**Product**
A hand-operated miniature gate valve for ultra-high vacuum. It isolates two parts of a vacuum line and leaves a straight, clear passage when open.

**Who needs it and why**
- Laboratories and instrument makers who vent one chamber while the next stays pumped down.
- Sites with no compressed air or power at the valve.

**Market**
- 400 a year.
- Premium product: reliability and cleanliness come before price.

**Must fit**
- Both ports: CF40 to ISO 3669, 70 mm across, six M6 on a 58.7 mm circle, copper gaskets.
- Face to face: at most 70 mm.
- Across the line, from the far end of the body to the tip of the handle: at most 350 mm, the same open or shut.
- Width: at most 100 mm. Mass: at most 4 kg.

**Vacuum**
- Works from 1 x 10⁻⁸ mbar up to atmosphere, with air, nitrogen or argon.
- Leak, to the room and across the shut gate: below 5 x 10⁻⁹ mbar l/s.
- No grease and no rubbing dust on the seal's path.
- Bake-out: 130 °C open, 100 °C shut.

**Use**
- Open passage: at least 30 mm across.
- Shut, it holds 1 bar from either side.
- It opens with up to 20 mbar across the gate; users equalise first.
- At most 1 N m at the handle and 30 turns for full travel.
- It stays where it is left, and its position can be seen from outside.
- A hard 3 N m twist at either end of travel does no damage.

**Service**
- 50,000 cycles between services.
- The gate seal can be renewed with the body still in the line.

The designer's answer:

**1. Loads set by the brief**

The gate seal is an O-ring, 40 x 3.55 mm, with a mean diameter of 43.55 mm. One bar on that circle is 1,490 mm² x 0.1 MPa = 149 N. I design for 1.2 bar, or 180 N. At 20 mbar the force is only 3 N. Squeezing the ring takes far more: I estimate 550 N, to be tested.

**2. Press the seal squarely, never slide it**

A plain wedge gate is simplest. But at a 5° taper, a 0.8 mm squeeze means the rubber slides 0.8 / tan 5° = 9 mm under load, which makes dust. Instead, a carriage takes two plates to the port axis and then spreads them. One carries the O-ring to the front seat, and the other backs it against the rear seat. The seal load therefore runs from seat to seat and does not bend the stem.

While travelling, the seal is 0.7 mm clear of its seat. Tilt of the carriage in its rails takes 0.2 mm and a thick cord 0.1 mm, which leaves 0.4 mm.

**3. Balls on ramps, then on flats**

A PEEK shoe between the plates meets the closed end of the case. The carriage goes on 5.5 mm, and twelve pairs of 7 mm balls climb 30° ramps and lift each plate 1.6 mm. They then roll over round crests onto flats, so the seal cannot drive them back. There is 1 mm of flat either side of the locked position.

- Seal, spring and air make 550 + 50 + 180 = 780 N, or 65 N a pair. The highest contact stress is where ball meets ball, about 3.6 GPa if all share alike, so the balls are hardened 440C. The match of track depths that this needs has still to be worked out.
- Both plates are 17-4PH aged to 34 HRC. The tracks have a 4 mm radius against the ball's 3.5 mm, which spreads the contact.
- A coil spring on the gate's post draws the plates together: 28 N fitted, 50 N locked.

**4. A stack that cannot wedge**

The seats are 24.2 mm apart. Locked, the stack is 10 (carriage) + 2 x 1.6 (lift) + 2 x 5.4 (plates) = 24.0 mm. The 0.2 mm left over keeps the gate's metal off its seat. With a 2.55 mm groove the ring is squeezed (3.55 - 2.75) / 3.55 = 22.5%. This needs no shims while errors in seats, plates and tracks total under 0.2 mm; those tolerances are still to be set. The seats must be cut after all welding.

**5. Stroke and passage**

The bore is 35 mm and the plates 52 mm. To clear the bore, the plates move 44.5 mm; with 5.5 mm for locking, the stroke is 50 mm. Open, the nearest piece is the shoe's nose, 0.5 mm outside the bore.

**6. A tray and a cover**

Milling the body from one block through its mouth means a cavity 163.5 mm deep and 25 mm high, with rails inside: too long a reach for a stiff cutter. I mill an open tray, 74 mm wide, with both rails whole in its side walls, and weld on a 2.5 mm sheet. At 1 bar the 68 mm span sags 0.02 mm with clamped edges and 0.10 mm with free ones.

The ports are tapped blind, because the case stands 15 mm behind each face and leaves no room for nuts.

**7. No rubber between vacuum and room**

- **Stem:** a sliding seal would carry air and grease inwards, so a bellows seals it. A formed bellows gives roughly a third of its length as travel, so it would be about 150 mm long. An edge-welded one works between 22 and 72 mm. The formed one would make the valve about 390 mm long, over the 350 mm limit.
- **Bonnet:** the mechanism needs a 70 x 27 mm window. A round knife-edge flange for its 75 mm diagonal would be over 100 mm across, wider than the brief allows. A rectangular joint with a 1 mm aluminium wire, flattened to 0.7 mm, fits in 89 x 60 mm. At about 100 N/mm over 216 mm, eight M5 screws carry 2.7 kN each.

**8. A screw that stays put**

Air pushes the stem inwards with about 531 mm² x 0.1 MPa = 53 N. A Tr10 x 2 thread has a lead angle of 4°, below the 6° friction angle of greased bronze on steel. A 3 mm lead would save eight turns, but at 6.4° it could creep shut.

The spindle turns in a 6804 bearing without rising, and its end runs in a blind well in the stem. A brass pin in a housing slot stops the stem from twisting the bellows and shows its position.

I estimate 500 N at the stem with dry friction. At 9° of friction, for a thread short of grease, that takes 500 N x 4.5 mm x tan(4° + 9°) = 0.5 N m.

The nut meets a stop on the spindle's end when shut and the spindle's collar when open, so neither stop loads the bearing.

**9. Making 400 a year**

Dies and moulds do not pay at this volume.

- **Tray, top flange, bonnet, carriage:** milled 304L. Inside corners are round, and low carbon suits the welds.
- **Cover:** laser-cut 304L sheet.
- **Indicator pin:** turned brass.
- **Port flanges, stem, bellows rings, coupling pin, travel stop, spring nut:** turned 304L. Blind holes are drilled deeper than their threads.
- **Gate and backing plate:** turned, tracks milled, aged; the gate is then polished. The dovetail cutter enters from the rim, and its path vents the groove.
- **Spindle:** turned 303. **Nut:** turned bronze, tapped right through.
- **Housing, bearing block, knob:** turned 6061-T6, coated, with room left for the coat in the housing bore.
- **Glides and shoe:** PEEK, cut from bar.
- **Bellows and spring:** made by specialists, in 316L and stainless spring steel.
- **Bought:** O-ring, wire seal, balls, bearing, screws, retaining rings, lock washer, key.

**10. Assembly**

1. Weld one port flange into the tray and one into the cover from inside. Weld on the cover, then the top flange, then the outside stitches.
2. Cut and lap both seats and cut the bonnet gland. Leak-test and clean.
3. Weld stem, moving ring, bellows and fixed ring together. Weld the fixed ring into the bonnet last, in a jig that squares the stem's fork.
4. Wind the nut onto the spindle and fit the travel stop. Add the housing and indicator pin, and only then tighten the nut's screws.
5. Fit the bearing block and retaining rings.
6. Press the glides into the carriage. Stack carriage, shoe, gate with its O-ring, balls and backing plate; add spring, lock washer and nut. Pin the pack to the stem.
7. Lay in the wire seal, slide the mechanism into the body and tighten eight screws crosswise. Fit the knob.

**11. Check against the brief**

- CF40 ports: met, 70 mm across, six M6 on 58.7 mm.
- Face to face: met, 60 of 70 mm.
- Length: met, 311 of 350 mm open and shut.
- Width: met, 89 of 100 mm at the bonnet.
- Mass: estimated at 3.4 kg; to be weighed.
- Passage: met, 35 mm against 30 mm.
- Pressure range and leak rate: to be tested. By handbook permeability, air soaks through the shut FKM seal at the order of 10⁻⁸ mbar l/s, over the 5 x 10⁻⁹ limit. The buyer must say whether that counts; if so, no common rubber will do, and a metal seal, with a mechanism for its far higher load, must be worked out.
- No grease or rubbing dust: grease stays outside the bellows and the seal does not slide, but glides and balls rub dry in the vacuum; cleanliness to be tested.
- Bake-out: materials chosen for 150 °C open and 120 °C shut; seal set to be tested.
- 1 bar either way: the 550 N squeeze exceeds 180 N of air; to be tested.
- Opening at 20 mbar: the spring's 28 N exceeds 3 N of air; sticking rubber to be tested.
- Torque: 0.5 N m calculated; dry friction to be tested.
- Turns: met, 25 of 30.
- Stays put: 4° of lead against 6° of friction; vibration to be tested.
- Position visible: met, by the pin in its slot.
- 3 N m twist: the stop's screw holds by calculation, to be tested. 3 N m / (4.5 mm x tan 10°) = 3.8 kN on the shut stop, or 270 MPa in its M5 screw, which must be class A2-70 (450 MPa yield). But the bronze nut meets the stop only between 10.5 and 12 mm across, at 143 MPa, about its yield. A wider stop must be worked out.
- 50,000 cycles: to be tested.
- Seal renewed in the line: met; eight screws release the whole mechanism.
- Cost: not costed.

**Weak spots I accept**

- Only the spring lifts the gate, so users must equalise first. A lead-in at the bore spares a seal that is dragged all the same.
- The wire seal is renewed at every opening of the bonnet.
- Only 0.8 mm of metal lies between the seal groove and the deepest ball track. The balls carry the full load elsewhere, on the flats, over 2.4 mm.

design.py (build123d, millimetres) builds the pieces and their assembly, and ends with product, the parts list, where each made piece names the folder of its shop programs. Its other words: bodies: what moves as one, the first standing still; joins: how the copies of a body hold; joints: a tree, each at 0 in the pose drawn; flexible: thin and springy; stops: copies that meet at the end of a range; couples: gears, screws, belts and cables; followers: pushed along until they touch; springs: their two ends; order: each copy with the way it comes from, and how far; show: about six seconds of the product at work; yearly: how many are made in a year; spec: the ratings, loads, sizes and flows of such a product.

FILE: design.py
"""Miniature UHV gate valve with CF40 ports.

The knob turns a spindle, whose nut moves the hollow, bellows-sealed stem and a carriage between gate and backing plate.
On the port axis a shoe stops both plates at the end of the case. The carriage goes on, and its pairs of balls climb
ramps onto flats, where they lock the plates apart: one bears on the rear seat, the other presses its O-ring onto the front one.
"""
import math

from build123d import *


# Ports: CF40 knife-edge flange, ISO 3669
FACE_TO_FACE, BORE = 60, 35
CF_D, CF_T, CF_CIRCLE, CF_BOLTS, CF_BOLT = 70, 12.7, 58.7, 6, 6
CF_RECESS, CF_FLOOR, KNIFE_D, KNIFE_DEPTH, KNIFE_ANGLE = 48.3, 1.2, 41.9, 0.65, 20
CF_TAP_DEPTH = 10
LEAK_W, LEAK_DEPTH, MOUTH_D, CF_SINK = 1.5, 0.6, 35.5, 6.6
SEAT_D, SEAT_PROUD, SEAT_LEAD, SEAT_LEAD_H = 52, 0.4, 1, 0.5  # the lead-in spares a seal that is dragged over the bore
EDGE, DRILL_POINT = 0.4, 0.3  # broken edges; the cone of a 118 degree drill, in diameters
KNIFE_FILLET = 0.5  # at the foot of the flank
PITCH = {3: 0.5, 4: 0.7, 5: 0.8, 6: 1}  # ISO metric coarse

# Case: the port axis is z, and the stem runs along +y
CASE_W, CASE_T, CASE_END, CASE_R, CASE_EDGE = 74, 30, 35, 2, 1
WALL, RIM, ROOT_ROOM, POCKET_W, POCKET_END, POCKET_R = 2.5, 3, 3, 62, 26.5, 6.5
RAIL_H, RAIL_END, RAIL_R = 6, 26, 8
BEAD_D, PORT_STITCH, SIDE_STITCH, CORNER_STITCH = 2, 24, 26, 10

# Top flange and bonnet
FLANGE_Y, PLATE_L, PLATE_W, PLATE_T, PLATE_R = 135, 89, 60, 8, 2
CORNER_SPAN, FOOT_SPAN, BOLT, CORNER_SINK = 78, 48, 5, 6
BOLT_CLEAR, HEAD_D, HEAD_DEPTH = 5.5, 9, 5.5
SOCKET, SOCKET_PLAY, WINDOW_L, WINDOW_W, WINDOW_R, LEAD_IN = 2, 0.2, 70, 27, 3.3, 1
BONNET_BORE, WELD_LIP, WELD_MOAT = 24, 1, 2
GLAND_L, GLAND_W, GLAND_R, SPIGOT_H, WIRE_D, WIRE_SET = 80, 37, 8, 1, 1, 0.7

# Gate pack
GATE_D, SEAL_ID, SEAL_CORD = 52, 40, 3.55
GROOVE_DEPTH, GROOVE_ROOT, GROOVE_ANGLE, GROOVE_VENT = 2.55, 6, 60, 1.5
SEAT_CLEAR = 0.2  # plates and balls lock as a rigid stack, which must never wedge between the seats
STROKE, LOCK, LIFT = 50, 5.5, 1.6  # each plate lifts in the last of the stroke
RAMP_ANGLE, CREST_R, TRACK_D, RESERVE = 30, 2.5, 8, 1  # shut, the balls have the reserve of flat on either side
OPENED = 16  # the stem's way out from shut
# Twelve pairs share 780 N of seal, spring and air at 3.6 GPa; staggered, so that no track runs into the next
BALL_D, BALL_ROW = 7, [(9, -15), (17, -10), (13, -1), (21, 1), (16, 9), (8, 14)]
CARRIAGE_W, CARRIAGE_L, CARRIAGE_T, CARRIAGE_R = 60, 44, 10, 3
TONGUE_W, TONGUE_T, TONGUE_ROOT, TONGUE_END, TONGUE_R = 14, 4, 28, 41, 5.5
HUB_D, HUB_H, HUB_PLAY, CUP_D, CUP_FLOOR = 16, 9.5, 0.2, 13, 8
PEG_HOLE, PEG_HOLE_DEPTH, PEG_Y, SHOE_SLOT, SHOE_T, SHOE_PLAY = 8, 4.2, -13.5, 6, 8, 0.2
POST_D, POST_L, POST_THREAD, POST_THREAD_L = 8, 8.5, 4, 6
SPRING_D, SPRING_WIRE, SPRING_L, SPRING_FREE, SPRING_COILS = 12, 1.3, 11.8, 16, 3  # 28 N fitted, 50 N locked
CAP_D, CAP_T, CAP_HUB, DRIVER_W, DRIVER_DEPTH = 12, 1.5, 8.5, 1.5, 0.7
GLIDE_HOLE, GLIDE_HOLE_DEPTH, GLIDE_L, GLIDE_FIT, GLIDE_VENT, GLIDE_SPAN = 4, 7.5, 6, 0.04, 1.5, 30
RAIL_PLAY, SIDE_PLAY = 0.2, 0.6  # along the port axis, which leaves the travelling seal 0.6 clear, and across it

# Stem and bellows
STEM_D, STEM_BORE, STEM_START, FORK_D, FORK_L, COUPLING_Y, COUPLING_D, FORK_PLAY = 16, 13, 29, 12, 16, 35, 5, 0.2
CLIP_GROOVE, CLIP_D, CLIP_T, CLIP_LAND = 4, 9, 0.7, 1.3  # DIN 6799
BELLOWS_OD, BELLOWS_ID, FIXED_T = 33, 19, 3
LIP_H, LIP_T, LIP_ROOT = 2, 0.5, 30  # thin lips to which the bellows is edge-welded
BELLOWS_PLY, BELLOWS_FOLDS, BELLOWS_FREE = 0.1, 55, 63
RING_D, RING_H, RING_BORE, STEM_SPIGOT = 37, 10, 15, 5
PIN_Y, PIN_HEAD, PIN_RIM, PIN_DOME, PIN_GAP = 209, 10, 0.5, 1.3, 0.2
PIN_SLOT, PIN_SEAT, PIN_THREAD, PIN_THREAD_L, PIN_TAP_DEPTH, PIN_DRIVER = 8, 18, 6, 6.5, 8, 1.4
RELIEF_D, RELIEF_L = {4: 3, 6: 4.7}, 1.5  # behind the M4 and M6 threads
PLAY, SLIP, BEARING_PLAY, ANODISED = 0.1, 0.05, 0.01, 0.05  # running, locating and g6 fits; room for the housing's coat

# Actuator
FOOT_W, FOOT_T, FOOT_R, TUBE_D = 60, 12, 1, 50
TUBE_BORE, TUBE_END = 38, 256
SMALL_SCREW, SMALL_CLEAR, SMALL_HEAD_D, SMALL_TAP_DEPTH, TIE_SUNK = 3, 3.4, 6, 8, 4
SCREW_D, LEAD, SCREW_ROOT, SCREW_RELIEF = 10, 2, 7.4, 4  # Tr10 x 2 left hand, self-locking at 4 degrees
SPINDLE_COLLAR, KNOB_SEAT, SPINDLE_FLAT, SPINDLE_FLAT_L = 22, 12, 5.3, 8
NUT_T, NUT_BOSS, NUT_CIRCLE, NUT_SLOT, NUT_SUNK, RING_TAP_DEPTH = 10, 4.5, 28, 4, 5, 5.8
STOP_D, STOP_T, STOP_SCREW, STOP_SCREW_L, STOP_CLEAR, STOP_TAP_DEPTH = 12, 4, 5, 12, 5.1, 9.5
BEARING_ID, BEARING_OD, BEARING_W, BEARING_Y, INNER_RACE, OUTER_RACE = 20, 32, 7, 253, 23.8, 24.2  # 6804
BLOCK_SPIGOT, BLOCK_T, BLOCK_BOSS, BLOCK_H, BLOCK_BORE, BLOCK_CIRCLE = 7, 3, 37, 6, 29.5, 44
CIRCLIP_T, CIRCLIP_SLOT, SHAFT_GROOVE, BORE_GROOVE = 1.2, 1.3, 19, 33.7  # DIN 471 and 472
KEY_W, KEY_L, KEY_EDGE, KEY_SUNK, KEYWAY_DEPTH = 4, 10, 0.2, 2.5, 1.8  # DIN 6885 A
KNOB_D, KNOB_Y, KNOB_H, KNOB_R = 60, 254, 22, 2.5
SKIRT_D, SKIRT_DEPTH, GRUB, GRUB_L, GRUB_CLEAR, GRUB_SUNK = 51, 9, 4, 10, 4.5, 14

# Bought parts
CAP_HEAD, CAP_KEY, GRUB_KEY, SHORT_SCREW, LONG_SCREW = {3: 5.5, 5: 8.5}, {3: 2.5, 5: 4}, 2, 10, 20
WASHER_D, WASHER_BORE, WASHER_T, WASHER_GAP = 7.6, 4.1, 0.9, 0.6  # DIN 127 B, pressed flat
CLIP_GAP, SHAFT_CLIP_D, SHAFT_CLIP_GAP, BORE_CLIP_D, BORE_CLIP_GAP = 3.3, 23.6, 3.6, 28, 6.6  # circlips without their lugs and prongs

# Sizes that follow
AXIS_Z, INSIDE = FACE_TO_FACE / 2, CASE_T - 2 * WALL
PORT_H, SEAT_GAP = (FACE_TO_FACE - CASE_T) / 2, INSIDE - 2 * SEAT_PROUD
NECK_D, NECK_H, PORT_L = CF_D - 2 * EDGE, PORT_H - CF_T, (FACE_TO_FACE - SEAT_GAP) / 2
KNIFE_ROOT = KNIFE_DEPTH + (CF_RECESS - KNIFE_D) / 2 * math.tan(math.radians(KNIFE_ANGLE))
CASE_TOP, RAIL_W = FLANGE_Y + SOCKET, CASE_W - 2 * RIM
BONNET_Y, FOOT_Y = FLANGE_Y + PLATE_T, FLANGE_Y + 2 * PLATE_T
GLAND_DEPTH, WIRE_W = SPIGOT_H + WIRE_SET, WIRE_SET + math.pi * (WIRE_D ** 2 - WIRE_SET ** 2) / (4 * WIRE_SET)
DISC_T = (SEAT_GAP - SEAT_CLEAR - CARRIAGE_T) / 2 - LIFT  # locked, the gate's metal stays off the seat and the seal is squeezed 22.5%
SEAL_R = (SEAL_ID + SEAL_CORD) / 2
GROOVE_MOUTH = GROOVE_ROOT - 2 * GROOVE_DEPTH / math.tan(math.radians(GROOVE_ANGLE))
BALL_SUNK, RAMP, TRACK_OFFSET = (CARRIAGE_T - BALL_D) / 2, math.radians(RAMP_ANGLE), (TRACK_D - BALL_D) / 2
REST_Y, REST_Z = LOCK + TRACK_OFFSET * math.sin(RAMP), -BALL_SUNK - TRACK_OFFSET * math.cos(RAMP)
FLAT_Z, TRACK_BEND = -BALL_SUNK - LIFT - TRACK_OFFSET, CREST_R + TRACK_D / 2
CREST_Y = REST_Y - (REST_Z - FLAT_Z) / math.tan(RAMP)
HUB_SLOT, HUB_SLOT_Y = HUB_D + LOCK + RESERVE, (RESERVE - LOCK) / 2
PEG_D, PEG_L = PEG_HOLE - SHOE_PLAY, CARRIAGE_T + 2 * (PEG_HOLE_DEPTH - SHOE_PLAY)
SHOE_W, SHOE_L, SHOE_WAIST = SHOE_SLOT - SHOE_PLAY, POCKET_END + PEG_Y, CARRIAGE_T + SHOE_PLAY
SPRING_Z = CUP_FLOOR - CARRIAGE_T / 2 - SPRING_L
WASHER_Z = CARRIAGE_T / 2 - POST_L - WASHER_T
CAP_L = WASHER_Z - SPRING_Z + CAP_T
GLIDE_D, GLIDE_H = RAIL_H - RAIL_PLAY, (RAIL_W - SIDE_PLAY - CARRIAGE_W) / 2
FORK_DEPTH = TONGUE_END - STEM_START + 0.5
COUPLING_GRIP = FORK_D + 2 * PLAY
COUPLING_L = COUPLING_GRIP + 2 * (CLIP_T + PLAY + CLIP_LAND)
NUT_Y = PIN_Y - NUT_T / 2
RING_Y, BELLOWS_Y = NUT_Y - RING_H, FOOT_Y + FIXED_T + LIP_H
BELLOWS_L = RING_Y - BELLOWS_Y
STEM_Y, PACK_Y = OPENED + STEM_START, OPENED - LOCK
STEM_L, STEM_WELL = RING_Y + STEM_SPIGOT - STEM_Y, STROKE + STOP_T + STOP_SCREW + RESERVE
SPINDLE_Y, SCREW_L = NUT_Y - NUT_BOSS - OPENED, NUT_BOSS + NUT_T + STROKE
SPINDLE_L, COLLAR_T = KNOB_Y + KNOB_H - SPINDLE_Y, BEARING_Y - SPINDLE_Y - SCREW_L
JOURNAL_L, KNOB_HUB = KNOB_Y + SKIRT_DEPTH - BEARING_Y, KNOB_H - SKIRT_DEPTH
KEY_FLOOR, KEY_Z, GRUB_Z = KNOB_SEAT / 2 - KEY_SUNK, SPINDLE_L - KNOB_HUB / 2, KNOB_H - KNOB_HUB / 2
PIN_L = TUBE_D / 2 + PIN_GAP - PIN_SEAT
HOUSING_L, HOUSING_BORE, SLOT_W = TUBE_END - FOOT_Y, TUBE_BORE + ANODISED, PIN_SLOT + ANODISED
SLOT_MIDDLE, SLOT_SPAN = PIN_Y - OPENED + STROKE / 2 - FOOT_Y, STROKE + 4 * RESERVE
BEARING_Z = BEARING_Y - TUBE_END


def grid(across, along):
    return [(i * across / 2, j * along / 2) for i, j in ((1, 1), (-1, 1), (-1, -1), (1, -1))]


def ring_of(diameter, count, start=0):
    angles = [math.radians(start + 360 * i / count) for i in range(count)]
    return [(diameter / 2 * math.cos(a), diameter / 2 * math.sin(a)) for a in angles]


CF_HOLES, BLOCK_HOLES = ring_of(CF_CIRCLE, CF_BOLTS), ring_of(BLOCK_CIRCLE, 4, 45)
CORNER_HOLES, FOOT_HOLES = grid(CORNER_SPAN, FOOT_SPAN), grid(FOOT_SPAN, FOOT_SPAN)
TIE_HOLES, NUT_HOLES = ring_of(FOOT_SPAN, 2, 90), ring_of(NUT_CIRCLE, 3, 60)
BALLS, PEG_HOLES = [(side * x, y) for side in (1, -1) for x, y in BALL_ROW], [(0, PEG_Y), (0, -PEG_Y)]
GLIDES = grid(CARRIAGE_W, GLIDE_SPAN)
KNIFE = [(BORE / 2, 0), (BORE / 2, -CF_FLOOR), (KNIFE_D / 2, -CF_FLOOR), (KNIFE_D / 2, -KNIFE_DEPTH),
         (CF_RECESS / 2, -KNIFE_ROOT), (CF_RECESS / 2, 0)]
DOVETAIL = [(-GROOVE_MOUTH / 2, 0), (-GROOVE_ROOT / 2, -GROOVE_DEPTH), (GROOVE_ROOT / 2, -GROOVE_DEPTH), (GROOVE_MOUTH / 2, 0)]
UP, DOWN = (Align.CENTER, Align.CENTER, Align.MIN), (Align.CENTER, Align.CENTER, Align.MAX)


def turned(*steps, bore=0, z=0):
    """A solid of (diameter, length) steps that rise from z."""
    with BuildPart(mode=Mode.PRIVATE) as part:
        with BuildSketch(Plane.XZ):
            for diameter, length in steps:
                with Locations((bore / 2, z)):
                    Rectangle((diameter - bore) / 2, length, align=Align.MIN)
                z += length
        revolve(axis=Axis.Z)
    return part.part


def tapped(size, depth):
    """A blind tapped hole down from z = 0, drilled three pitches deeper than its thread."""
    run_out = 3 * PITCH[size]
    return turned((size - PITCH[size], run_out), (size, depth), z=-depth - run_out)


def stud(size, length):
    """The steps of a male thread and its relief."""
    return (size, length - RELIEF_L), (RELIEF_D[size], RELIEF_L)


def rims(part, *diameters):
    return [e for e in part.edges().filter_by(GeomType.CIRCLE) if any(abs(2 * e.radius - d) < 1e-3 for d in diameters)]


def ball_track():
    """The groove in a plate's inner face: a flat where the ball locks, a round crest, and a ramp down to where it rests."""
    with BuildPart(mode=Mode.PRIVATE) as track:
        with BuildLine(Plane.YZ):
            FilletPolyline((-RESERVE, FLAT_Z), (CREST_Y, FLAT_Z), (REST_Y, REST_Z), radius=TRACK_BEND)
        with BuildSketch(Plane((0, -RESERVE, FLAT_Z), x_dir=(1, 0, 0), z_dir=(0, 1, 0))):
            Circle(TRACK_D / 2)
        sweep()
        with Locations(Location((0, -RESERVE, FLAT_Z), (180, 90, 0)), Location((0, REST_Y, REST_Z), (RAMP_ANGLE, 90, 0))):
            Sphere(TRACK_D / 2, arc_size3=180, align=None)
    return track.part


def from_mouth(width, end, radius):
    """An outline from the case's mouth to a closed end with round corners."""
    with BuildSketch(mode=Mode.PRIVATE) as outline:
        with Locations((0, CASE_TOP)):
            Rectangle(width, CASE_TOP + end, align=(Align.CENTER, Align.MAX))
        fillet(outline.vertices().group_by(Axis.Y)[0], radius)
    return outline.sketch


def make_case():
    """A tray that holds both guide rails whole. Its rim is rebated, so that the root of the cover's seam lies clear of all that moves."""
    outline = from_mouth(CASE_W, CASE_END, CASE_R)
    rooms = [(from_mouth(POCKET_W, POCKET_END, POCKET_R), -INSIDE / 2, INSIDE),
             (from_mouth(RAIL_W, CASE_END - RIM, POCKET_R), -INSIDE / 2, ROOT_ROOM),
             (from_mouth(RAIL_W, RAIL_END, RAIL_R), -RAIL_H / 2, RAIL_H)]
    with BuildPart() as case:
        extrude(Pos(Z=-INSIDE / 2) * outline, CASE_T - WALL)
        fillet(case.edges().group_by(Axis.Z)[-1].sort_by(Axis.Y)[:-1], CASE_EDGE)
        for room, z, height in rooms:
            extrude(Pos(Z=z) * room, height, mode=Mode.SUBTRACT)
        Hole(SEAT_D / 2)
    return case.part


def make_case_cover():
    """The rear wall, welded onto the case's rim and dressed flush."""
    outline = from_mouth(CASE_W, CASE_END, CASE_R)
    with BuildPart() as cover:
        extrude(outline, WALL)
        fillet(cover.edges().group_by(Axis.Z)[-1].sort_by(Axis.Y)[:-1], CASE_EDGE)
        Hole((SEAT_D + PLAY) / 2)
    return cover.part


def make_port_flange():
    """CF40, its face on z = 0. Its spigot passes through the wall and ends in the seat."""
    bolt_hole = tapped(CF_BOLT, CF_TAP_DEPTH)
    with BuildPart() as flange:
        add(turned((CF_D, CF_T), bore=MOUTH_D, z=-CF_T))
        chamfer(rims(flange, CF_D), EDGE)
        add(turned((SEAT_D - PLAY, PORT_L - PORT_H), (NECK_D, NECK_H), bore=BORE, z=-PORT_L))
        with Locations((0, 0, -PORT_L)):
            Cone(BORE / 2 + SEAT_LEAD, BORE / 2, SEAT_LEAD_H, align=UP, mode=Mode.SUBTRACT)
        with BuildSketch(Plane.XZ) as recess:
            Polygon(*KNIFE, align=None)
            fillet(recess.vertices().sort_by(Axis.Y)[0], KNIFE_FILLET)
        revolve(axis=Axis.Z, mode=Mode.SUBTRACT)
        with Locations(*CF_HOLES):
            add(bolt_hole, mode=Mode.SUBTRACT)
            CounterSinkHole(CF_BOLT / 2, CF_SINK / 2, CF_TAP_DEPTH, 90)
        Box(LEAK_W, CF_D, LEAK_DEPTH, align=DOWN, mode=Mode.SUBTRACT)
    return flange.part


# The outside stitch welds are lengths of filler wire, laid in the corner and fused
def make_port_stitch():
    with BuildPart() as bead:
        with BuildSketch(Plane.XZ):
            with Locations(((NECK_D + BEAD_D) / 2, 0)):
                Circle(BEAD_D / 2)
        revolve(axis=Axis.Z, revolution_arc=PORT_STITCH)
    return bead.part


def make_side_stitch():
    return turned((BEAD_D, SIDE_STITCH), z=-SIDE_STITCH / 2)


def make_corner_stitch():
    half = (CASE_T + BEAD_D) / 2
    with BuildPart() as bead:
        with BuildLine():
            FilletPolyline((-CORNER_STITCH, -half), (BEAD_D / 2, -half), (BEAD_D / 2, half), (-CORNER_STITCH, half),
                           radius=CASE_EDGE + BEAD_D / 2)
        with BuildSketch(Plane((-CORNER_STITCH, -half, 0), z_dir=(1, 0, 0))):
            Circle(BEAD_D / 2)
        sweep()
    return bead.part


def make_top_flange():
    with BuildPart() as flange:
        with BuildSketch():
            RectangleRounded(PLATE_L, PLATE_W, PLATE_R)
        extrude(amount=PLATE_T)
        chamfer(flange.edges().filter_by(Plane.XY), EDGE)
        with BuildSketch(Plane.XY.offset(PLATE_T)):
            RectangleRounded(GLAND_L, GLAND_W, GLAND_R)
        extrude(amount=-GLAND_DEPTH, mode=Mode.SUBTRACT)
        with BuildSketch():  # wider than the case's mouth, which leaves a ledge for the inside weld
            RectangleRounded(WINDOW_L, WINDOW_W, WINDOW_R)
        extrude(amount=PLATE_T, mode=Mode.SUBTRACT)
        chamfer(flange.edges(Select.LAST).group_by(Axis.Z)[-1], LEAD_IN)
        with BuildSketch():
            RectangleRounded(CASE_W + SOCKET_PLAY, CASE_T + SOCKET_PLAY, CASE_EDGE + SOCKET_PLAY)
        extrude(amount=SOCKET, mode=Mode.SUBTRACT)
        with Locations(*FOOT_HOLES):
            Hole(BOLT / 2)
        with Locations(-Plane.XY), Locations(*CORNER_HOLES):
            CounterSinkHole(BOLT / 2, CORNER_SINK / 2, counter_sink_angle=90)
    return flange.part


def make_bonnet():
    with BuildPart() as bonnet:
        with BuildSketch():
            RectangleRounded(PLATE_L, PLATE_W, PLATE_R)
        extrude(amount=PLATE_T)
        chamfer(bonnet.edges().filter_by(Plane.XY), EDGE)
        with BuildSketch():  # the spigot centres the bonnet and presses the seal
            RectangleRounded(GLAND_L - PLAY, GLAND_W - PLAY, GLAND_R)
        extrude(amount=-SPIGOT_H)
        Hole(BONNET_BORE / 2)
        # A moat keeps the pull of the fixed ring's weld from the lapped face
        add(turned((BONNET_BORE + 2 * (WELD_LIP + WELD_MOAT), WELD_MOAT), bore=BONNET_BORE + 2 * WELD_LIP, z=-SPIGOT_H), mode=Mode.SUBTRACT)
        with Locations(-Plane.XY), Locations(*TIE_HOLES):  # two screws keep the housing on when the mechanism is lifted out
            CounterBoreHole(SMALL_CLEAR / 2, SMALL_HEAD_D / 2, TIE_SUNK)
        with Locations(*FOOT_HOLES):
            Hole(BOLT_CLEAR / 2)
        with Locations(*[(x, y, PLATE_T) for x, y in CORNER_HOLES]):
            CounterBoreHole(BOLT_CLEAR / 2, HEAD_D / 2, HEAD_DEPTH)
    return bonnet.part


def make_gate():
    track = ball_track()
    with BuildPart() as gate:
        add(turned(*stud(POST_THREAD, POST_THREAD_L), (POST_D - PLAY, POST_L), (GATE_D, DISC_T), z=-POST_L - POST_THREAD_L))
        chamfer(rims(gate, GATE_D), EDGE)
        with BuildSketch(Plane.XZ), Locations((SEAL_R, DISC_T)):
            Polygon(*DOVETAIL, align=None)
        revolve(axis=Axis.Z, mode=Mode.SUBTRACT)
        # The cutter's way in from the rim vents both sides of the groove and leaves no step under the seal
        with BuildSketch(Plane.XZ.offset(GROOVE_VENT - SEAL_R)), Locations((0, DISC_T)):
            Polygon(*DOVETAIL, align=None)
        extrude(amount=-GATE_D / 2, mode=Mode.SUBTRACT)
        with Locations((0, SEAL_R - GROOVE_VENT, DISC_T)):
            Cone(GROOVE_ROOT / 2, GROOVE_MOUTH / 2, GROOVE_DEPTH, align=DOWN, mode=Mode.SUBTRACT)
        with Locations((0, PEG_Y)):
            Cylinder(PEG_HOLE / 2, PEG_HOLE_DEPTH, align=UP, mode=Mode.SUBTRACT)
        with Locations(*BALLS):
            add(track, mode=Mode.SUBTRACT)
    return gate.part


def make_backing_plate():
    track = ball_track()
    with BuildPart() as plate:
        add(turned((HUB_D - HUB_PLAY, HUB_H), (GATE_D, DISC_T), bore=POST_D, z=-HUB_H))
        chamfer(rims(plate, GATE_D), EDGE)
        add(turned((CUP_D, CUP_FLOOR + DISC_T), z=-CUP_FLOOR), mode=Mode.SUBTRACT)
        with Locations(*BALLS):
            add(track, mode=Mode.SUBTRACT)
        with Locations(*PEG_HOLES):  # one takes the shoe; the shut case is pumped through the other
            Hole(PEG_HOLE / 2)
    return plate.part


def make_carriage():
    with BuildPart() as carriage:
        with BuildSketch() as outline:
            RectangleRounded(CARRIAGE_W, CARRIAGE_L, CARRIAGE_R)
            RectangleRounded(TONGUE_W, TONGUE_END, CARRIAGE_R, align=(Align.CENTER, Align.MIN))
            fillet(outline.vertices().sort_by_distance((0, CARRIAGE_L / 2, 0))[:2], TONGUE_R)
            with Locations((0, HUB_SLOT_Y)):
                SlotOverall(HUB_SLOT, HUB_D, rotation=90, mode=Mode.SUBTRACT)
            Rectangle(SHOE_SLOT, CARRIAGE_L, align=(Align.CENTER, Align.MAX), mode=Mode.SUBTRACT)
        extrude(amount=CARRIAGE_T / 2, both=True)
        for z, side in (TONGUE_T / 2, Align.MIN), (-TONGUE_T / 2, Align.MAX):
            with Locations((0, TONGUE_ROOT, z)):
                Box(TONGUE_W, TONGUE_END, CARRIAGE_T, align=(Align.CENTER, Align.MIN, side), mode=Mode.SUBTRACT)
        with Locations(*BALLS):
            Hole((BALL_D + PLAY) / 2)
        with Locations((0, COUPLING_Y)):
            Hole(COUPLING_D / 2)
        with Locations(*[Plane((x, y, 0), z_dir=(x, 0, 0)) for x, y in GLIDES]):
            Hole(GLIDE_HOLE / 2, GLIDE_HOLE_DEPTH)
            with Locations((0, 0, -GLIDE_HOLE_DEPTH)):
                Cone(0, GLIDE_HOLE / 2, DRILL_POINT * GLIDE_HOLE, align=DOWN, mode=Mode.SUBTRACT)
    return carriage.part


def make_glide():
    """A vented plug, pressed into the carriage and shut in by the rail."""
    with BuildPart() as glide:
        add(turned((GLIDE_HOLE + GLIDE_FIT, GLIDE_L), (GLIDE_D, GLIDE_H), bore=GLIDE_VENT, z=-GLIDE_L))
        chamfer(glide.faces().sort_by(Axis.Z)[-1].outer_wire().edges(), LEAD_IN)
    return glide.part


def make_stop_shoe():
    """Its waist slides in the carriage, and its nose stands still on the case's end. The plates spread along its pegs,
    which have play and only hold them back: each plate is kept square by the twelve balls that it stands on."""
    with BuildPart() as shoe:
        Cylinder(PEG_D / 2, PEG_L)
        with GridLocations(SHOE_W + PEG_D, 0, 2, 1):
            Box(PEG_D, PEG_D, SHOE_WAIST, mode=Mode.SUBTRACT)
        Box(SHOE_W, SHOE_L, SHOE_T, align=(Align.CENTER, Align.MAX, Align.CENTER))
    return shoe.part


def make_return_spring():
    return turned((SPRING_D, SPRING_L), bore=SPRING_D - 2 * SPRING_WIRE)


def make_spring_nut():
    with BuildPart() as nut:
        add(turned((CAP_D, CAP_T), (CAP_HUB, CAP_L - CAP_T), bore=POST_THREAD))
        Box(CAP_D, DRIVER_W, DRIVER_DEPTH, align=UP, mode=Mode.SUBTRACT)
    return nut.part


def make_coupling_pin():
    land, groove = (COUPLING_D - SLIP, CLIP_LAND), (CLIP_GROOVE, CLIP_T + PLAY)
    return turned(land, groove, (COUPLING_D - SLIP, COUPLING_GRIP), groove, land, z=-COUPLING_L / 2)


def make_stem():
    """The spindle's end runs in its blind well, on the air side."""
    with BuildPart() as stem:
        add(turned((FORK_D, FORK_L), (STEM_D, STEM_L - FORK_L - STEM_SPIGOT), (RING_BORE - SLIP, STEM_SPIGOT)))
        Box(FORK_D, TONGUE_T + FORK_PLAY, FORK_DEPTH, align=UP, mode=Mode.SUBTRACT)
        with Locations(Plane((0, 0, COUPLING_Y - STEM_START), z_dir=(0, 1, 0))):
            Hole(COUPLING_D / 2)
        with Locations((0, 0, STEM_L)):
            Hole(STEM_BORE / 2, STEM_WELL)
    return stem.part


def make_bellows():
    return turned((BELLOWS_OD, BELLOWS_L), bore=BELLOWS_ID)


def make_fixed_ring():
    """Welded into the bonnet; its collar centres the housing."""
    spigot = PLATE_T + SPIGOT_H
    return turned((BONNET_BORE - SLIP, spigot), (TUBE_BORE - SLIP, FIXED_T), (LIP_ROOT, LIP_H - LIP_T), (BELLOWS_OD, LIP_T),
                  bore=BELLOWS_ID, z=-spigot)


def make_moving_ring():
    screw_hole = tapped(SMALL_SCREW, RING_TAP_DEPTH)
    with BuildPart() as ring:
        add(turned((BELLOWS_OD, LIP_T), (LIP_ROOT, LIP_H - LIP_T), (RING_D, RING_H - LIP_H), bore=RING_BORE))
        chamfer(ring.faces().sort_by(Axis.Z)[-1].outer_wire().edges(), EDGE)
        with Locations(*[(x, y, RING_H) for x, y in NUT_HOLES]):
            add(screw_hole, mode=Mode.SUBTRACT)
    return ring.part


def make_drive_nut():
    """Guides the stem in the housing. Its slots take up 8 degrees either way of the welded ring, so the bellows is never twisted."""
    pin_hole = tapped(PIN_THREAD, PIN_TAP_DEPTH)
    with BuildPart() as nut:
        add(turned((RING_BORE - SLIP, NUT_BOSS), (TUBE_BORE - PLAY, NUT_T), bore=SCREW_D, z=-NUT_BOSS))
        chamfer(rims(nut, TUBE_BORE - PLAY), EDGE)
        for width, depth in (SMALL_HEAD_D, NUT_SUNK), (SMALL_CLEAR, NUT_T):
            with BuildSketch(Plane.XY.offset(NUT_T)):
                with Locations(*[Location((x, y), math.degrees(math.atan2(y, x))) for x, y in NUT_HOLES]):
                    SlotCenterToCenter(NUT_SLOT, width, rotation=90)
            extrude(amount=-depth, mode=Mode.SUBTRACT)
        with Locations(Plane((PIN_SEAT, 0, NUT_T / 2), z_dir=(1, 0, 0))):
            Cylinder(PIN_SLOT / 2, PIN_L, align=UP, mode=Mode.SUBTRACT)
            add(pin_hole, mode=Mode.SUBTRACT)
    return nut.part


def make_indicator_pin():
    """Keeps the stem from turning and shows where the gate stands."""
    rim, crown = PIN_L + PIN_RIM, PIN_L + PIN_RIM + PIN_DOME
    with BuildPart() as pin:
        add(turned(*stud(PIN_THREAD, PIN_THREAD_L), (PIN_SLOT - PLAY, PIN_L), (PIN_HEAD, PIN_RIM), z=-PIN_THREAD_L))
        with BuildSketch(Plane.XZ):
            with BuildLine():
                TangentArc((0, crown), (PIN_HEAD / 2, rim), tangent=(1, 0))
                Polyline((PIN_HEAD / 2, rim), (0, rim), (0, crown))
            make_face()
        revolve(axis=Axis.Z)
        with Locations((0, 0, crown - PIN_DRIVER)):
            Box(PIN_HEAD, DRIVER_W, PIN_DRIVER, align=UP, mode=Mode.SUBTRACT)
    return pin.part


def make_housing():
    screw_hole = tapped(SMALL_SCREW, SMALL_TAP_DEPTH)
    with BuildPart() as housing:
        with BuildSketch():
            RectangleRounded(FOOT_W, FOOT_W, FOOT_R)
        extrude(amount=FOOT_T)
        chamfer(housing.edges().group_by(Axis.Z)[0], EDGE)
        Cylinder(TUBE_D / 2, HOUSING_L, align=UP)
        Hole(HOUSING_BORE / 2)
        with Locations(*[(x, y, FOOT_T) for x, y in FOOT_HOLES]):
            CounterBoreHole(BOLT_CLEAR / 2, HEAD_D / 2, HEAD_DEPTH)
        with Locations(*[(x, y, HOUSING_L) for x, y in BLOCK_HOLES]):
            add(screw_hole, mode=Mode.SUBTRACT)
        with Locations(-Plane.XY), Locations(*TIE_HOLES):
            add(screw_hole, mode=Mode.SUBTRACT)
        with BuildSketch(Plane.YZ):
            with Locations((0, SLOT_MIDDLE)):
                SlotCenterToCenter(SLOT_SPAN, SLOT_W, rotation=90)
        extrude(amount=TUBE_D, mode=Mode.SUBTRACT)
    return housing.part


def make_bearing_block():
    with BuildPart() as block:
        add(turned((TUBE_BORE - SLIP, BLOCK_SPIGOT), (TUBE_D, BLOCK_T), (BLOCK_BOSS, BLOCK_H - BLOCK_T), bore=BLOCK_BORE, z=-BLOCK_SPIGOT))
        add(turned((BEARING_OD, BLOCK_SPIGOT + BEARING_Z + BEARING_W), z=-BLOCK_SPIGOT), mode=Mode.SUBTRACT)
        add(turned((BORE_GROOVE, CIRCLIP_SLOT), z=BEARING_Z - CIRCLIP_SLOT), mode=Mode.SUBTRACT)
        with Locations(*BLOCK_HOLES):
            Hole(SMALL_CLEAR / 2)
    return block.part


def make_spindle():
    """Turns without rising. Its collar meets the drive nut when open."""
    with BuildPart() as spindle:
        add(turned((SCREW_D, SCREW_L - SCREW_RELIEF), (SCREW_ROOT, SCREW_RELIEF), (SPINDLE_COLLAR, COLLAR_T),
                   (BEARING_ID - BEARING_PLAY, JOURNAL_L), (KNOB_SEAT - SLIP, KNOB_HUB)))
        add(turned((SPINDLE_COLLAR, CIRCLIP_SLOT), bore=SHAFT_GROOVE, z=SCREW_L + COLLAR_T + BEARING_W), mode=Mode.SUBTRACT)
        add(Rot(X=180) * tapped(STOP_SCREW, STOP_TAP_DEPTH), mode=Mode.SUBTRACT)
        with Locations(Plane((0, SPINDLE_FLAT, KEY_Z), x_dir=(1, 0, 0), z_dir=(0, 1, 0))):
            Box(KNOB_SEAT, SPINDLE_FLAT_L, KNOB_SEAT, align=UP, mode=Mode.SUBTRACT)
        with BuildSketch(Plane.YZ.offset(KEY_FLOOR)):
            with Locations((0, KEY_Z)):
                SlotOverall(KEY_L, KEY_W, rotation=90)
        extrude(amount=KEY_W, mode=Mode.SUBTRACT)
    return spindle.part


# The rim has a fine straight knurl, which is drawn plain
def make_knob():
    with BuildPart() as knob:
        add(turned((KNOB_D, KNOB_H), bore=KNOB_SEAT))
        fillet(rims(knob, KNOB_D), KNOB_R)
        Cylinder(SKIRT_D / 2, SKIRT_DEPTH, align=UP, mode=Mode.SUBTRACT)
        Box(KNOB_SEAT / 2 + KEYWAY_DEPTH, KEY_W, KNOB_H, align=(Align.MIN, Align.CENTER, Align.MIN), mode=Mode.SUBTRACT)
        with Locations(Plane((0, KNOB_D / 2, GRUB_Z), z_dir=(0, 1, 0))):
            CounterBoreHole(GRUB / 2, GRUB_CLEAR / 2, GRUB_SUNK, KNOB_D / 2)
    return knob.part


def make_travel_stop():
    """Meets the drive nut when shut, so that a hand's full force reaches neither the bearing nor the gate."""
    return turned((STOP_D, STOP_T), bore=STOP_CLEAR)


def make_key():
    with BuildPart() as key:
        with BuildSketch():
            SlotOverall(KEY_L, KEY_W)
        extrude(amount=KEY_W)
        chamfer(key.edges().filter_by(Plane.XY), KEY_EDGE)
    return key.part


# The O-ring is drawn round, though its groove and the seat squeeze it
def make_gate_seal():
    with BuildPart() as seal:
        Torus(SEAL_R, SEAL_CORD / 2)
    return seal.part


def make_bonnet_seal():
    """A ring of soft aluminium wire, drawn as flattened when the plates meet: 100 N a mm, or 2.7 kN a screw."""
    with BuildPart() as seal:
        with BuildSketch(mode=Mode.PRIVATE) as gland:
            RectangleRounded(GLAND_L - WIRE_W, GLAND_W - WIRE_W, GLAND_R - WIRE_W / 2)
        with BuildSketch(Plane.XZ), Locations(((GLAND_L - WIRE_W) / 2, 0)):
            SlotOverall(WIRE_W, WIRE_SET)
        sweep(path=gland.wire())
    return seal.part


def make_ball():
    with BuildPart() as ball:
        Sphere(BALL_D / 2)
    return ball.part


def make_bearing_inner():
    return turned((INNER_RACE, BEARING_W), bore=BEARING_ID)


def make_bearing_outer():
    return turned((BEARING_OD, BEARING_W), bore=OUTER_RACE)


def make_screw(size, length, head=True):
    """ISO 4762 cap screw, or without a head an ISO 4026 set screw."""
    with BuildPart() as screw:
        Cylinder(size / 2, length, align=DOWN)
        chamfer(screw.edges().sort_by(Axis.Z)[0], 0.12 * size)
        if head:
            Cylinder(CAP_HEAD[size] / 2, size, align=UP)
        with BuildSketch(screw.faces().sort_by(Axis.Z)[-1]):
            RegularPolygon((CAP_KEY[size] if head else GRUB_KEY) / 2, 6, major_radius=False)
        extrude(amount=-0.55 * size, mode=Mode.SUBTRACT)
    return screw.part


def make_split_ring(outside, inside, thickness, gap):
    with BuildPart() as clip:
        add(turned((outside, thickness), bore=inside))
        Box(outside, gap, thickness, align=(Align.MIN, Align.CENTER, Align.MIN), mode=Mode.SUBTRACT)
    return clip.part


def on_stem(y):
    """On the stem's axis, with the piece's z toward the knob."""
    return Location((0, y, AXIS_Z), (-90, 0, 0))

if __name__ == "__main__":
    flip = Rot(0, 180, 0)
    sides = [Pos(Z=AXIS_Z), Pos(Z=AXIS_Z) * flip]
    carriage_at, pack_at, coupling_at = (Pos(0, y, AXIS_Z) for y in (OPENED, PACK_Y, OPENED + COUPLING_Y))
    bead_y, bead_z = FLANGE_Y - BEAD_D / 2, (CASE_T + BEAD_D) / 2
    port_flange, glide, ball = make_port_flange(), make_glide(), make_ball()
    port_stitch, side_stitch, corner_stitch = make_port_stitch(), make_side_stitch(), make_corner_stitch()
    bonnet_screw, foot_screw = make_screw(BOLT, SHORT_SCREW), make_screw(BOLT, LONG_SCREW)
    small_screw, locking_ring = make_screw(SMALL_SCREW, SHORT_SCREW), make_split_ring(CLIP_D, CLIP_GROOVE, CLIP_T, CLIP_GAP)
    assembly = Compound(children=[
        Pos(Z=AXIS_Z) * make_case(),  # Case-1
        Pos(Z=AXIS_Z - INSIDE / 2) * flip * make_case_cover(),  # Case cover-1
        *[side * Pos(Z=AXIS_Z) * port_flange for side in sides],  # Port flange
        *[side * Pos(Z=bead_z) * Rot(Z=a - PORT_STITCH / 2) * port_stitch for side in sides for a in range(45, 360, 90)],  # Port stitch
        *[side * Pos(0, bead_y, bead_z) * Rot(Y=90) * side_stitch for side in sides],  # Side stitch
        *[side * Pos(CASE_W / 2, bead_y) * Rot(X=90) * corner_stitch for side in sides],  # Corner stitch
        on_stem(FLANGE_Y) * make_top_flange(),  # Top flange-1
        on_stem(BONNET_Y - GLAND_DEPTH + WIRE_SET / 2) * make_bonnet_seal(),  # Bonnet seal-1
        on_stem(BONNET_Y) * make_bonnet(),  # Bonnet-1
        *[on_stem(FOOT_Y - HEAD_DEPTH) * Pos(*at) * bonnet_screw for at in CORNER_HOLES],  # Bonnet screw
        on_stem(FOOT_Y) * make_fixed_ring(),  # Fixed ring-1
        on_stem(BELLOWS_Y) * make_bellows(),  # Bellows-1
        on_stem(RING_Y) * make_moving_ring(),  # Moving ring-1
        on_stem(NUT_Y) * make_drive_nut(),  # Drive nut-1
        *[on_stem(NUT_Y + NUT_T - NUT_SUNK) * Pos(*at) * small_screw for at in NUT_HOLES],  # Nut screw
        on_stem(PIN_Y) * Pos(X=PIN_SEAT) * Rot(Y=90) * make_indicator_pin(),  # Indicator pin-1
        on_stem(STEM_Y) * make_stem(),  # Stem-1
        on_stem(SPINDLE_Y) * flip * make_travel_stop(),  # Travel stop-1
        on_stem(SPINDLE_Y - STOP_T) * flip * make_screw(STOP_SCREW, STOP_SCREW_L),  # Stop screw-1
        coupling_at * make_coupling_pin(),  # Coupling pin-1
        *[coupling_at * Rot(X=a) * Pos(Z=COUPLING_GRIP / 2 + SLIP) * locking_ring for a in (0, 180)],  # Locking ring
        carriage_at * make_carriage(),  # Carriage-1
        *[carriage_at * Pos(x, y) * Rot(Y=math.copysign(90, x)) * glide for x, y in GLIDES],  # Glide
        *[carriage_at * Pos(x, y, z) * ball for z in (BALL_D / 2, -BALL_D / 2) for x, y in BALLS],  # Ball
        pack_at * Pos(Y=PEG_Y) * make_stop_shoe(),  # Stop shoe-1
        pack_at * Pos(Z=CARRIAGE_T / 2) * make_gate(),  # Gate-1
        pack_at * Pos(Z=CARRIAGE_T / 2 + DISC_T - GROOVE_DEPTH + SEAL_CORD / 2) * make_gate_seal(),  # Gate seal-1
        pack_at * flip * Pos(Z=CARRIAGE_T / 2) * make_backing_plate(),  # Backing plate-1
        pack_at * Pos(Z=SPRING_Z) * make_return_spring(),  # Return spring-1
        pack_at * Pos(Z=WASHER_Z) * make_split_ring(WASHER_D, WASHER_BORE, WASHER_T, WASHER_GAP),  # Lock washer-1
        pack_at * Pos(Z=SPRING_Z - CAP_T) * make_spring_nut(),  # Spring nut-1
        on_stem(FOOT_Y) * make_housing(),  # Housing-1
        *[on_stem(BONNET_Y + TIE_SUNK) * Pos(*at) * flip * small_screw for at in TIE_HOLES],  # Housing screw
        *[on_stem(FOOT_Y + FOOT_T - HEAD_DEPTH) * Pos(*at) * foot_screw for at in FOOT_HOLES],  # Foot screw
        on_stem(TUBE_END) * make_bearing_block(),  # Bearing block-1
        *[on_stem(TUBE_END + BLOCK_T) * Pos(*at) * small_screw for at in BLOCK_HOLES],  # Block screw
        on_stem(BEARING_Y) * make_bearing_outer(),  # Bearing outer-1
        on_stem(BEARING_Y) * make_bearing_inner(),  # Bearing inner-1
        on_stem(BEARING_Y - CIRCLIP_T) * make_split_ring(BORE_GROOVE, BORE_CLIP_D, CIRCLIP_T, BORE_CLIP_GAP),  # Bore circlip-1
        on_stem(BEARING_Y + BEARING_W) * make_split_ring(SHAFT_CLIP_D, SHAFT_GROOVE, CIRCLIP_T, SHAFT_CLIP_GAP),  # Shaft circlip-1
        on_stem(SPINDLE_Y) * make_spindle(),  # Spindle-1
        on_stem(KNOB_Y + GRUB_Z) * Pos(X=KEY_FLOOR) * Rot(Y=90) * make_key(),  # Key-1
        on_stem(KNOB_Y) * make_knob(),  # Knob-1
        on_stem(KNOB_Y + GRUB_Z) * Pos(Y=SPINDLE_FLAT + GRUB_L) * Rot(X=-90) * make_screw(GRUB, GRUB_L, head=False),  # Set screw-1
    ])


def copies(name, count):
    return [f"{name}-{i + 1}" for i in range(count)]


def made(name, material="stainless steel 304L", finish="stainless steel", **more):
    return {name: {"folder": name.lower().replace(" ", "_"), "material": material, "finish": finish, **more}}


def thread(male, size, start, end, pitch=None):
    return {"male": male, "d": size, "pitch": pitch or PITCH[size], "from": start, "to": end}


def put(what, way, travel):
    return {"put": [what] if isinstance(what, str) else what, "from": way, "travel": travel}


OUT, IN, ABOVE, BELOW, RIGHT, LEFT = [0, 1, 0], [0, -1, 0], [0, 0, 1], [0, 0, -1], [1, 0, 0], [-1, 0, 0]
SHUT, OPEN = -OPENED, STROKE - OPENED
KNOB_SHUT, KNOB_OPEN = SHUT * 360 / LEAD, OPEN * 360 / LEAD
BALL_PAIRS, WALLS = len(BALLS), ["Case-1", "Case cover-1"]
ALL_BALLS = copies("Ball", 2 * BALL_PAIRS)
BLASTED = "bead-blasted stainless steel"
AGED = "stainless steel 17-4PH"  # aged to 34 HRC, so that the balls leave no dents

product = {
    "name": "Miniature UHV gate valve, CF40, manual",
    "yearly": 400,
    "pieces": {
        **made("Case", finish=BLASTED), **made("Case cover", finish=BLASTED),
        **made("Top flange", finish=BLASTED), **made("Bonnet", finish=BLASTED),
        **made("Port stitch", finish=BLASTED), **made("Side stitch", finish=BLASTED), **made("Corner stitch", finish=BLASTED),
        **made("Port flange"), **made("Coupling pin"), **made("Fixed ring"), **made("Travel stop"), **made("Carriage"), **made("Stem"),
        **made("Backing plate", AGED),
        **made("Gate", AGED, "polished stainless steel",
               threads=[thread(True, POST_THREAD, [0, 0, -POST_L], [0, 0, -POST_L - POST_THREAD_L])]),
        **made("Spring nut", threads=[thread(False, POST_THREAD, [0, 0, 0], [0, 0, CAP_L])]),
        # The thread of spindle and drive nut is trapezoidal and left-handed, and is listed by size and pitch
        **made("Spindle", "stainless steel 303", threads=[thread(True, SCREW_D, [0, 0, 0], [0, 0, SCREW_L - SCREW_RELIEF], LEAD),
                                                          thread(False, STOP_SCREW, [0, 0, 0], [0, 0, STOP_TAP_DEPTH])]),
        **made("Drive nut", "bronze CuSn12", "bronze",
               threads=[thread(False, SCREW_D, [0, 0, -NUT_BOSS], [0, 0, NUT_T], LEAD),
                        thread(False, PIN_THREAD, [PIN_SEAT, 0, NUT_T / 2], [PIN_SEAT - PIN_TAP_DEPTH, 0, NUT_T / 2])]),
        **made("Moving ring", threads=[thread(False, SMALL_SCREW, [x, y, RING_H], [x, y, RING_H - RING_TAP_DEPTH]) for x, y in NUT_HOLES]),
        **made("Indicator pin", "brass C360", "brass", threads=[thread(True, PIN_THREAD, [0, 0, 0], [0, 0, -PIN_THREAD_L])]),
        **made("Bellows", "stainless steel 316L"),
        **made("Return spring", "stainless spring steel 301"),
        **made("Glide", "PEEK", "beige plastic"), **made("Stop shoe", "PEEK", "beige plastic"),
        **made("Housing", "aluminium 6061-T6", "#c9cddc paint"),  # powder outside, hard anodised in the bore and the slot
        **made("Bearing block", "aluminium 6061-T6", "anodised aluminium"),
        **made("Knob", "aluminium 6061-T6", "#1b1e27 anodised"),
        "Gate seal": {"bought": "ORING 40x3.55", "material": "rubber FKM", "finish": "#3a2428 rubber"},
        "Bonnet seal": {"bought": "UHV wire seal 67.5 x 1, annealed pure aluminium, welded ring", "material": "aluminium 99.99, annealed",
                        "finish": "aluminium", "grams": 0.46},
        "Ball": {"bought": "BALL 7", "material": "stainless steel 440C"},
        "Locking ring": {"bought": "DIN6799 4", "material": "stainless spring steel 301", "finish": "stainless steel"},
        **{name: {"bought": size, "material": "stainless steel 304", "finish": "stainless steel"} for name, size in (
            ("Bonnet screw", "ISO4762 M5x10"), ("Foot screw", "ISO4762 M5x20"), ("Block screw", "ISO4762 M3x10"),
            ("Nut screw", "ISO4762 M3x10"), ("Housing screw", "ISO4762 M3x10"), ("Stop screw", "ISO4762 M5x12"), ("Set screw", "ISO4026 M4x10"))},
        "Lock washer": {"bought": "split lock washer DIN 127 B M4, stainless", "material": "stainless spring steel 301",
                        "finish": "stainless steel", "grams": 0.2},
        "Key": {"bought": "parallel key DIN6885 A 4 x 4 x 10, steel C45", "material": "steel C45", "finish": "bright steel", "grams": 1.15},
        # Open, with a steel cage; it and the spindle are greased with PFPE, which bears the bake
        "Bearing outer": {"bought": "BEARING 6804"},
        "Bearing inner": {"bought": "BEARING 6804"},
        "Bore circlip": {"bought": "retaining ring DIN 472 32 x 1.2", "material": "spring steel", "flexible": True,
                         "finish": "blackened spring steel", "grams": 2.3},
        "Shaft circlip": {"bought": "retaining ring DIN 471 20 x 1.2", "material": "spring steel", "flexible": True,
                          "finish": "blackened spring steel", "grams": 1.3},
    },
    "bodies": {
        "frame": ["Case-1"],
        "knob": ["Knob-1", "Key-1", "Set screw-1", "Spindle-1", "Travel stop-1", "Stop screw-1", "Bearing inner-1", "Shaft circlip-1"],
        # The balls roll in their holes, and the carriage floats a little on its pin
        "stem": ["Stem-1", "Moving ring-1", "Drive nut-1", "Indicator pin-1", "Coupling pin-1", "Carriage-1",
                 *copies("Nut screw", 3), *copies("Locking ring", 2), *copies("Glide", 4), *ALL_BALLS],
        "shoe": ["Stop shoe-1"],
        "gate": ["Gate-1", "Gate seal-1", "Lock washer-1", "Spring nut-1"],
        "backing": ["Backing plate-1", "Return spring-1"],
    },
    "joins": [
        # TIG seams: the cover from outside, right through and purged, over a root gap that its shrinkage closes;
        # ports, top flange and both rings from the vacuum side
        [*WALLS, "weld"],
        *[[wall, other, "weld"] for i, wall in enumerate(WALLS) for other in (f"Port flange-{i + 1}", "Top flange-1")],
        *[[f"Port stitch-{i + 1}", other, "weld"] for i in range(8) for other in (WALLS[i // 4], f"Port flange-{i // 4 + 1}")],
        *[[f"Side stitch-{i + 1}", other, "weld"] for i, wall in enumerate(WALLS) for other in (wall, "Top flange-1")],
        *[[name, other, "weld"] for name in copies("Corner stitch", 2) for other in (*WALLS, "Top flange-1")],
        ["Fixed ring-1", "Bonnet-1", "weld"], ["Moving ring-1", "Stem-1", "weld"],
        ["Bellows-1", "Fixed ring-1", "weld"],  # by micro-plasma, as is its other end to the moving ring
        *[[name, "Carriage-1", "press"] for name in copies("Glide", 4)],
        # Thread locker for 200 C, on the air side only
        ["Stop screw-1", "Spindle-1", "glue"], ["Indicator pin-1", "Drive nut-1", "glue"], ["Set screw-1", "Knob-1", "glue"],
    ],
    "joints": [
        {"name": "knob", "type": "hinge", "on": "frame", "moves": "knob", "at": [0, BEARING_Y + BEARING_W / 2, AXIS_Z], "axis": OUT,
         "range": [KNOB_SHUT, KNOB_OPEN]},
        {"name": "stroke", "type": "slide", "on": "frame", "moves": "stem", "at": [0, PIN_Y, AXIS_Z], "axis": OUT, "range": [SHUT, OPEN]},
        {"name": "lock", "type": "slide", "on": "stem", "moves": "shoe", "at": [0, PACK_Y + PEG_Y, AXIS_Z], "axis": OUT, "range": [0, LOCK]},
        # Both plates end 0.1 off their seats here; in use the seal shifts plates and balls until the backing plate bears
        {"name": "gate lift", "type": "slide", "on": "shoe", "moves": "gate", "at": [0, PACK_Y + PEG_Y, AXIS_Z + CARRIAGE_T / 2],
         "axis": ABOVE, "range": [0, LIFT]},
        {"name": "backing lift", "type": "slide", "on": "shoe", "moves": "backing", "at": [0, PACK_Y + PEG_Y, AXIS_Z - CARRIAGE_T / 2],
         "axis": BELOW, "range": [0, LIFT]},
    ],
    "couples": [{"follows": "stroke", "drive": "knob", "ratio": LEAD / 360, "between": ["Drive nut-1", "Spindle-1"], "left": True}],
    "followers": [{"joint": "lock", "between": ["Stop shoe-1", "Case-1"], "toward": -1},
                  {"joint": "gate lift", "between": ["Gate-1", ALL_BALLS[0]], "toward": -1},
                  {"joint": "backing lift", "between": ["Backing plate-1", ALL_BALLS[BALL_PAIRS]], "toward": -1}],
    "stops": [{"joint": "stroke", "at": SHUT, "between": ["Drive nut-1", "Travel stop-1"]},
              {"joint": "stroke", "at": OPEN, "between": ["Drive nut-1", "Spindle-1"]},
              {"joint": "lock", "at": 0, "between": ["Backing plate-1", "Carriage-1"]},
              {"joint": "gate lift", "at": 0, "between": ["Gate-1", "Carriage-1"]},
              {"joint": "backing lift", "at": 0, "between": ["Backing plate-1", "Carriage-1"]}],
    "springs": [{"copy": "Return spring-1", "from": ["backing", [0, PACK_Y, AXIS_Z + SPRING_Z + SPRING_L]],
                 "to": ["gate", [0, PACK_Y, AXIS_Z + SPRING_Z]]},
                {"copy": "Bellows-1", "from": ["frame", [0, BELLOWS_Y, AXIS_Z]], "to": ["stem", [0, RING_Y, AXIS_Z]]}],
    "order": [
        {"put": ["Case cover-1"]}, put("Port flange-2", BELOW, 10),
        {"group": "tray", "steps": [{"put": ["Case-1"]}, put("Port flange-1", ABOVE, 10)]},
        put("@tray", ABOVE, 20), put("Top flange-1", OUT, 15),
        *[put(f"Port stitch-{4 * i + j + 1}", [side * x, y, 0], 10) for i, side in enumerate((1, -1)) for j, (x, y) in enumerate(grid(2, 2))],
        put("Side stitch-1", ABOVE, 20), put("Side stitch-2", BELOW, 20),
        put("Corner stitch-1", RIGHT, 20), put("Corner stitch-2", LEFT, 20),
        # With all welds done, both seats and the bonnet's gland are cut to size and lapped
        {"group": "pack", "steps": [
            {"put": ["Carriage-1"]}, put(["Glide-1", "Glide-4"], RIGHT, 15), put(["Glide-2", "Glide-3"], LEFT, 15),
            put("Stop shoe-1", IN, 15), put("Gate-1", ABOVE, 20), put("Gate seal-1", ABOVE, 10),
            put(ALL_BALLS[:BALL_PAIRS], BELOW, 20), put(ALL_BALLS[BALL_PAIRS:], BELOW, 20), put("Backing plate-1", BELOW, 20),
            put("Return spring-1", BELOW, 20), put("Lock washer-1", BELOW, 20), put("Spring nut-1", BELOW, 20)]},
        {"group": "drive", "steps": [  # the nut is wound onto the spindle
            {"put": ["Spindle-1"]}, put("Drive nut-1", IN, 35), put("Travel stop-1", IN, 10), put("Stop screw-1", IN, 15)]},
        {"group": "bearing", "steps": [
            {"put": ["Bearing block-1"]}, put(["Bearing outer-1", "Bearing inner-1"], IN, 15), put("Bore circlip-1", IN, 10)]},
        {"group": "insert", "steps": [
            {"put": ["Stem-1"]}, put("Moving ring-1", OUT, 15), put("Bellows-1", IN, 160), put("Fixed ring-1", IN, 120),
            put("Bonnet-1", IN, 120),  # welded last, in a jig that pins the fork square to the bonnet's spigot
            put("@drive", OUT, 40), put("Housing-1", OUT, 135), put(copies("Housing screw", 2), IN, 15),
            put("Indicator pin-1", RIGHT, 20), put(copies("Nut screw", 3), OUT, 80),  # tightened once the pin has set the nut's angle
            put("@bearing", OUT, 35), put(copies("Block screw", 4), OUT, 15), put("Shaft circlip-1", OUT, 20),
            put("@pack", IN, 20), put("Coupling pin-1", ABOVE, 20), put(copies("Locking ring", 2), LEFT, 10)]},
        put("Bonnet seal-1", OUT, 10), put("@insert", OUT, 170), put(copies("Bonnet screw", 4), OUT, 20), put(copies("Foot screw", 4), OUT, 30),
        put("Key-1", RIGHT, 10), put("Knob-1", OUT, 35), put("Set screw-1", BELOW, 30),
    ],
    "show": [{"move": {"knob": KNOB_SHUT}, "seconds": 1.5}, {"move": {"knob": KNOB_OPEN}, "seconds": 3},
             {"move": {"knob": 0}, "seconds": 2}],
    "spec": {
        "mates": [["Port flange-1", "CF40 flange", [0, 0, FACE_TO_FACE], ABOVE], ["Port flange-2", "CF40 flange", [0, 0, 0], BELOW]],
        "vacuum": [*WALLS, *copies("Port flange", 2), "Top flange-1", "Bonnet-1", "Fixed ring-1", "Bellows-1", "Moving ring-1", "Stem-1"],
        "wetted": ["Gate-1", "Gate seal-1", "Backing plate-1", "Carriage-1", "Return spring-1", "Spring nut-1", "Stem-1", "Coupling pin-1",
                   "Stop shoe-1", "Bonnet seal-1", "Lock washer-1", *ALL_BALLS, *copies("Glide", 4), *copies("Locking ring", 2)],
        "mbar": 3e-9, "bar": 1.2, "bake_c": 150, "meets": ["air", "N2", "Ar"],  # bar absolute; 150 C open, 120 C shut
        "opening_mbar": 30,  # the most across the gate when it is opened: 4.5 N against the return spring
        "size": [PLATE_L, CASE_END + KNOB_Y + KNOB_H, FACE_TO_FACE], "grams": 3400,
        "flows": [{"of": "air", "bar": 1, "in": [0, 0, FACE_TO_FACE - 3], "out": [0, 0, 3], "bore": BORE,
                   "open": {"knob": KNOB_OPEN}, "shut": {"knob": KNOB_SHUT}}],
        "work": [{"drive": "knob", "by": "hand", "out": "stroke", "travel": STROKE, "newtons": 500}],
        # The gate bears its load only when shut, and then either way
        "loads": [{"joint": "knob", "newton_metres": 2}, {"on": "Gate-1", "newtons": 180, "way": BELOW}],
    },
}
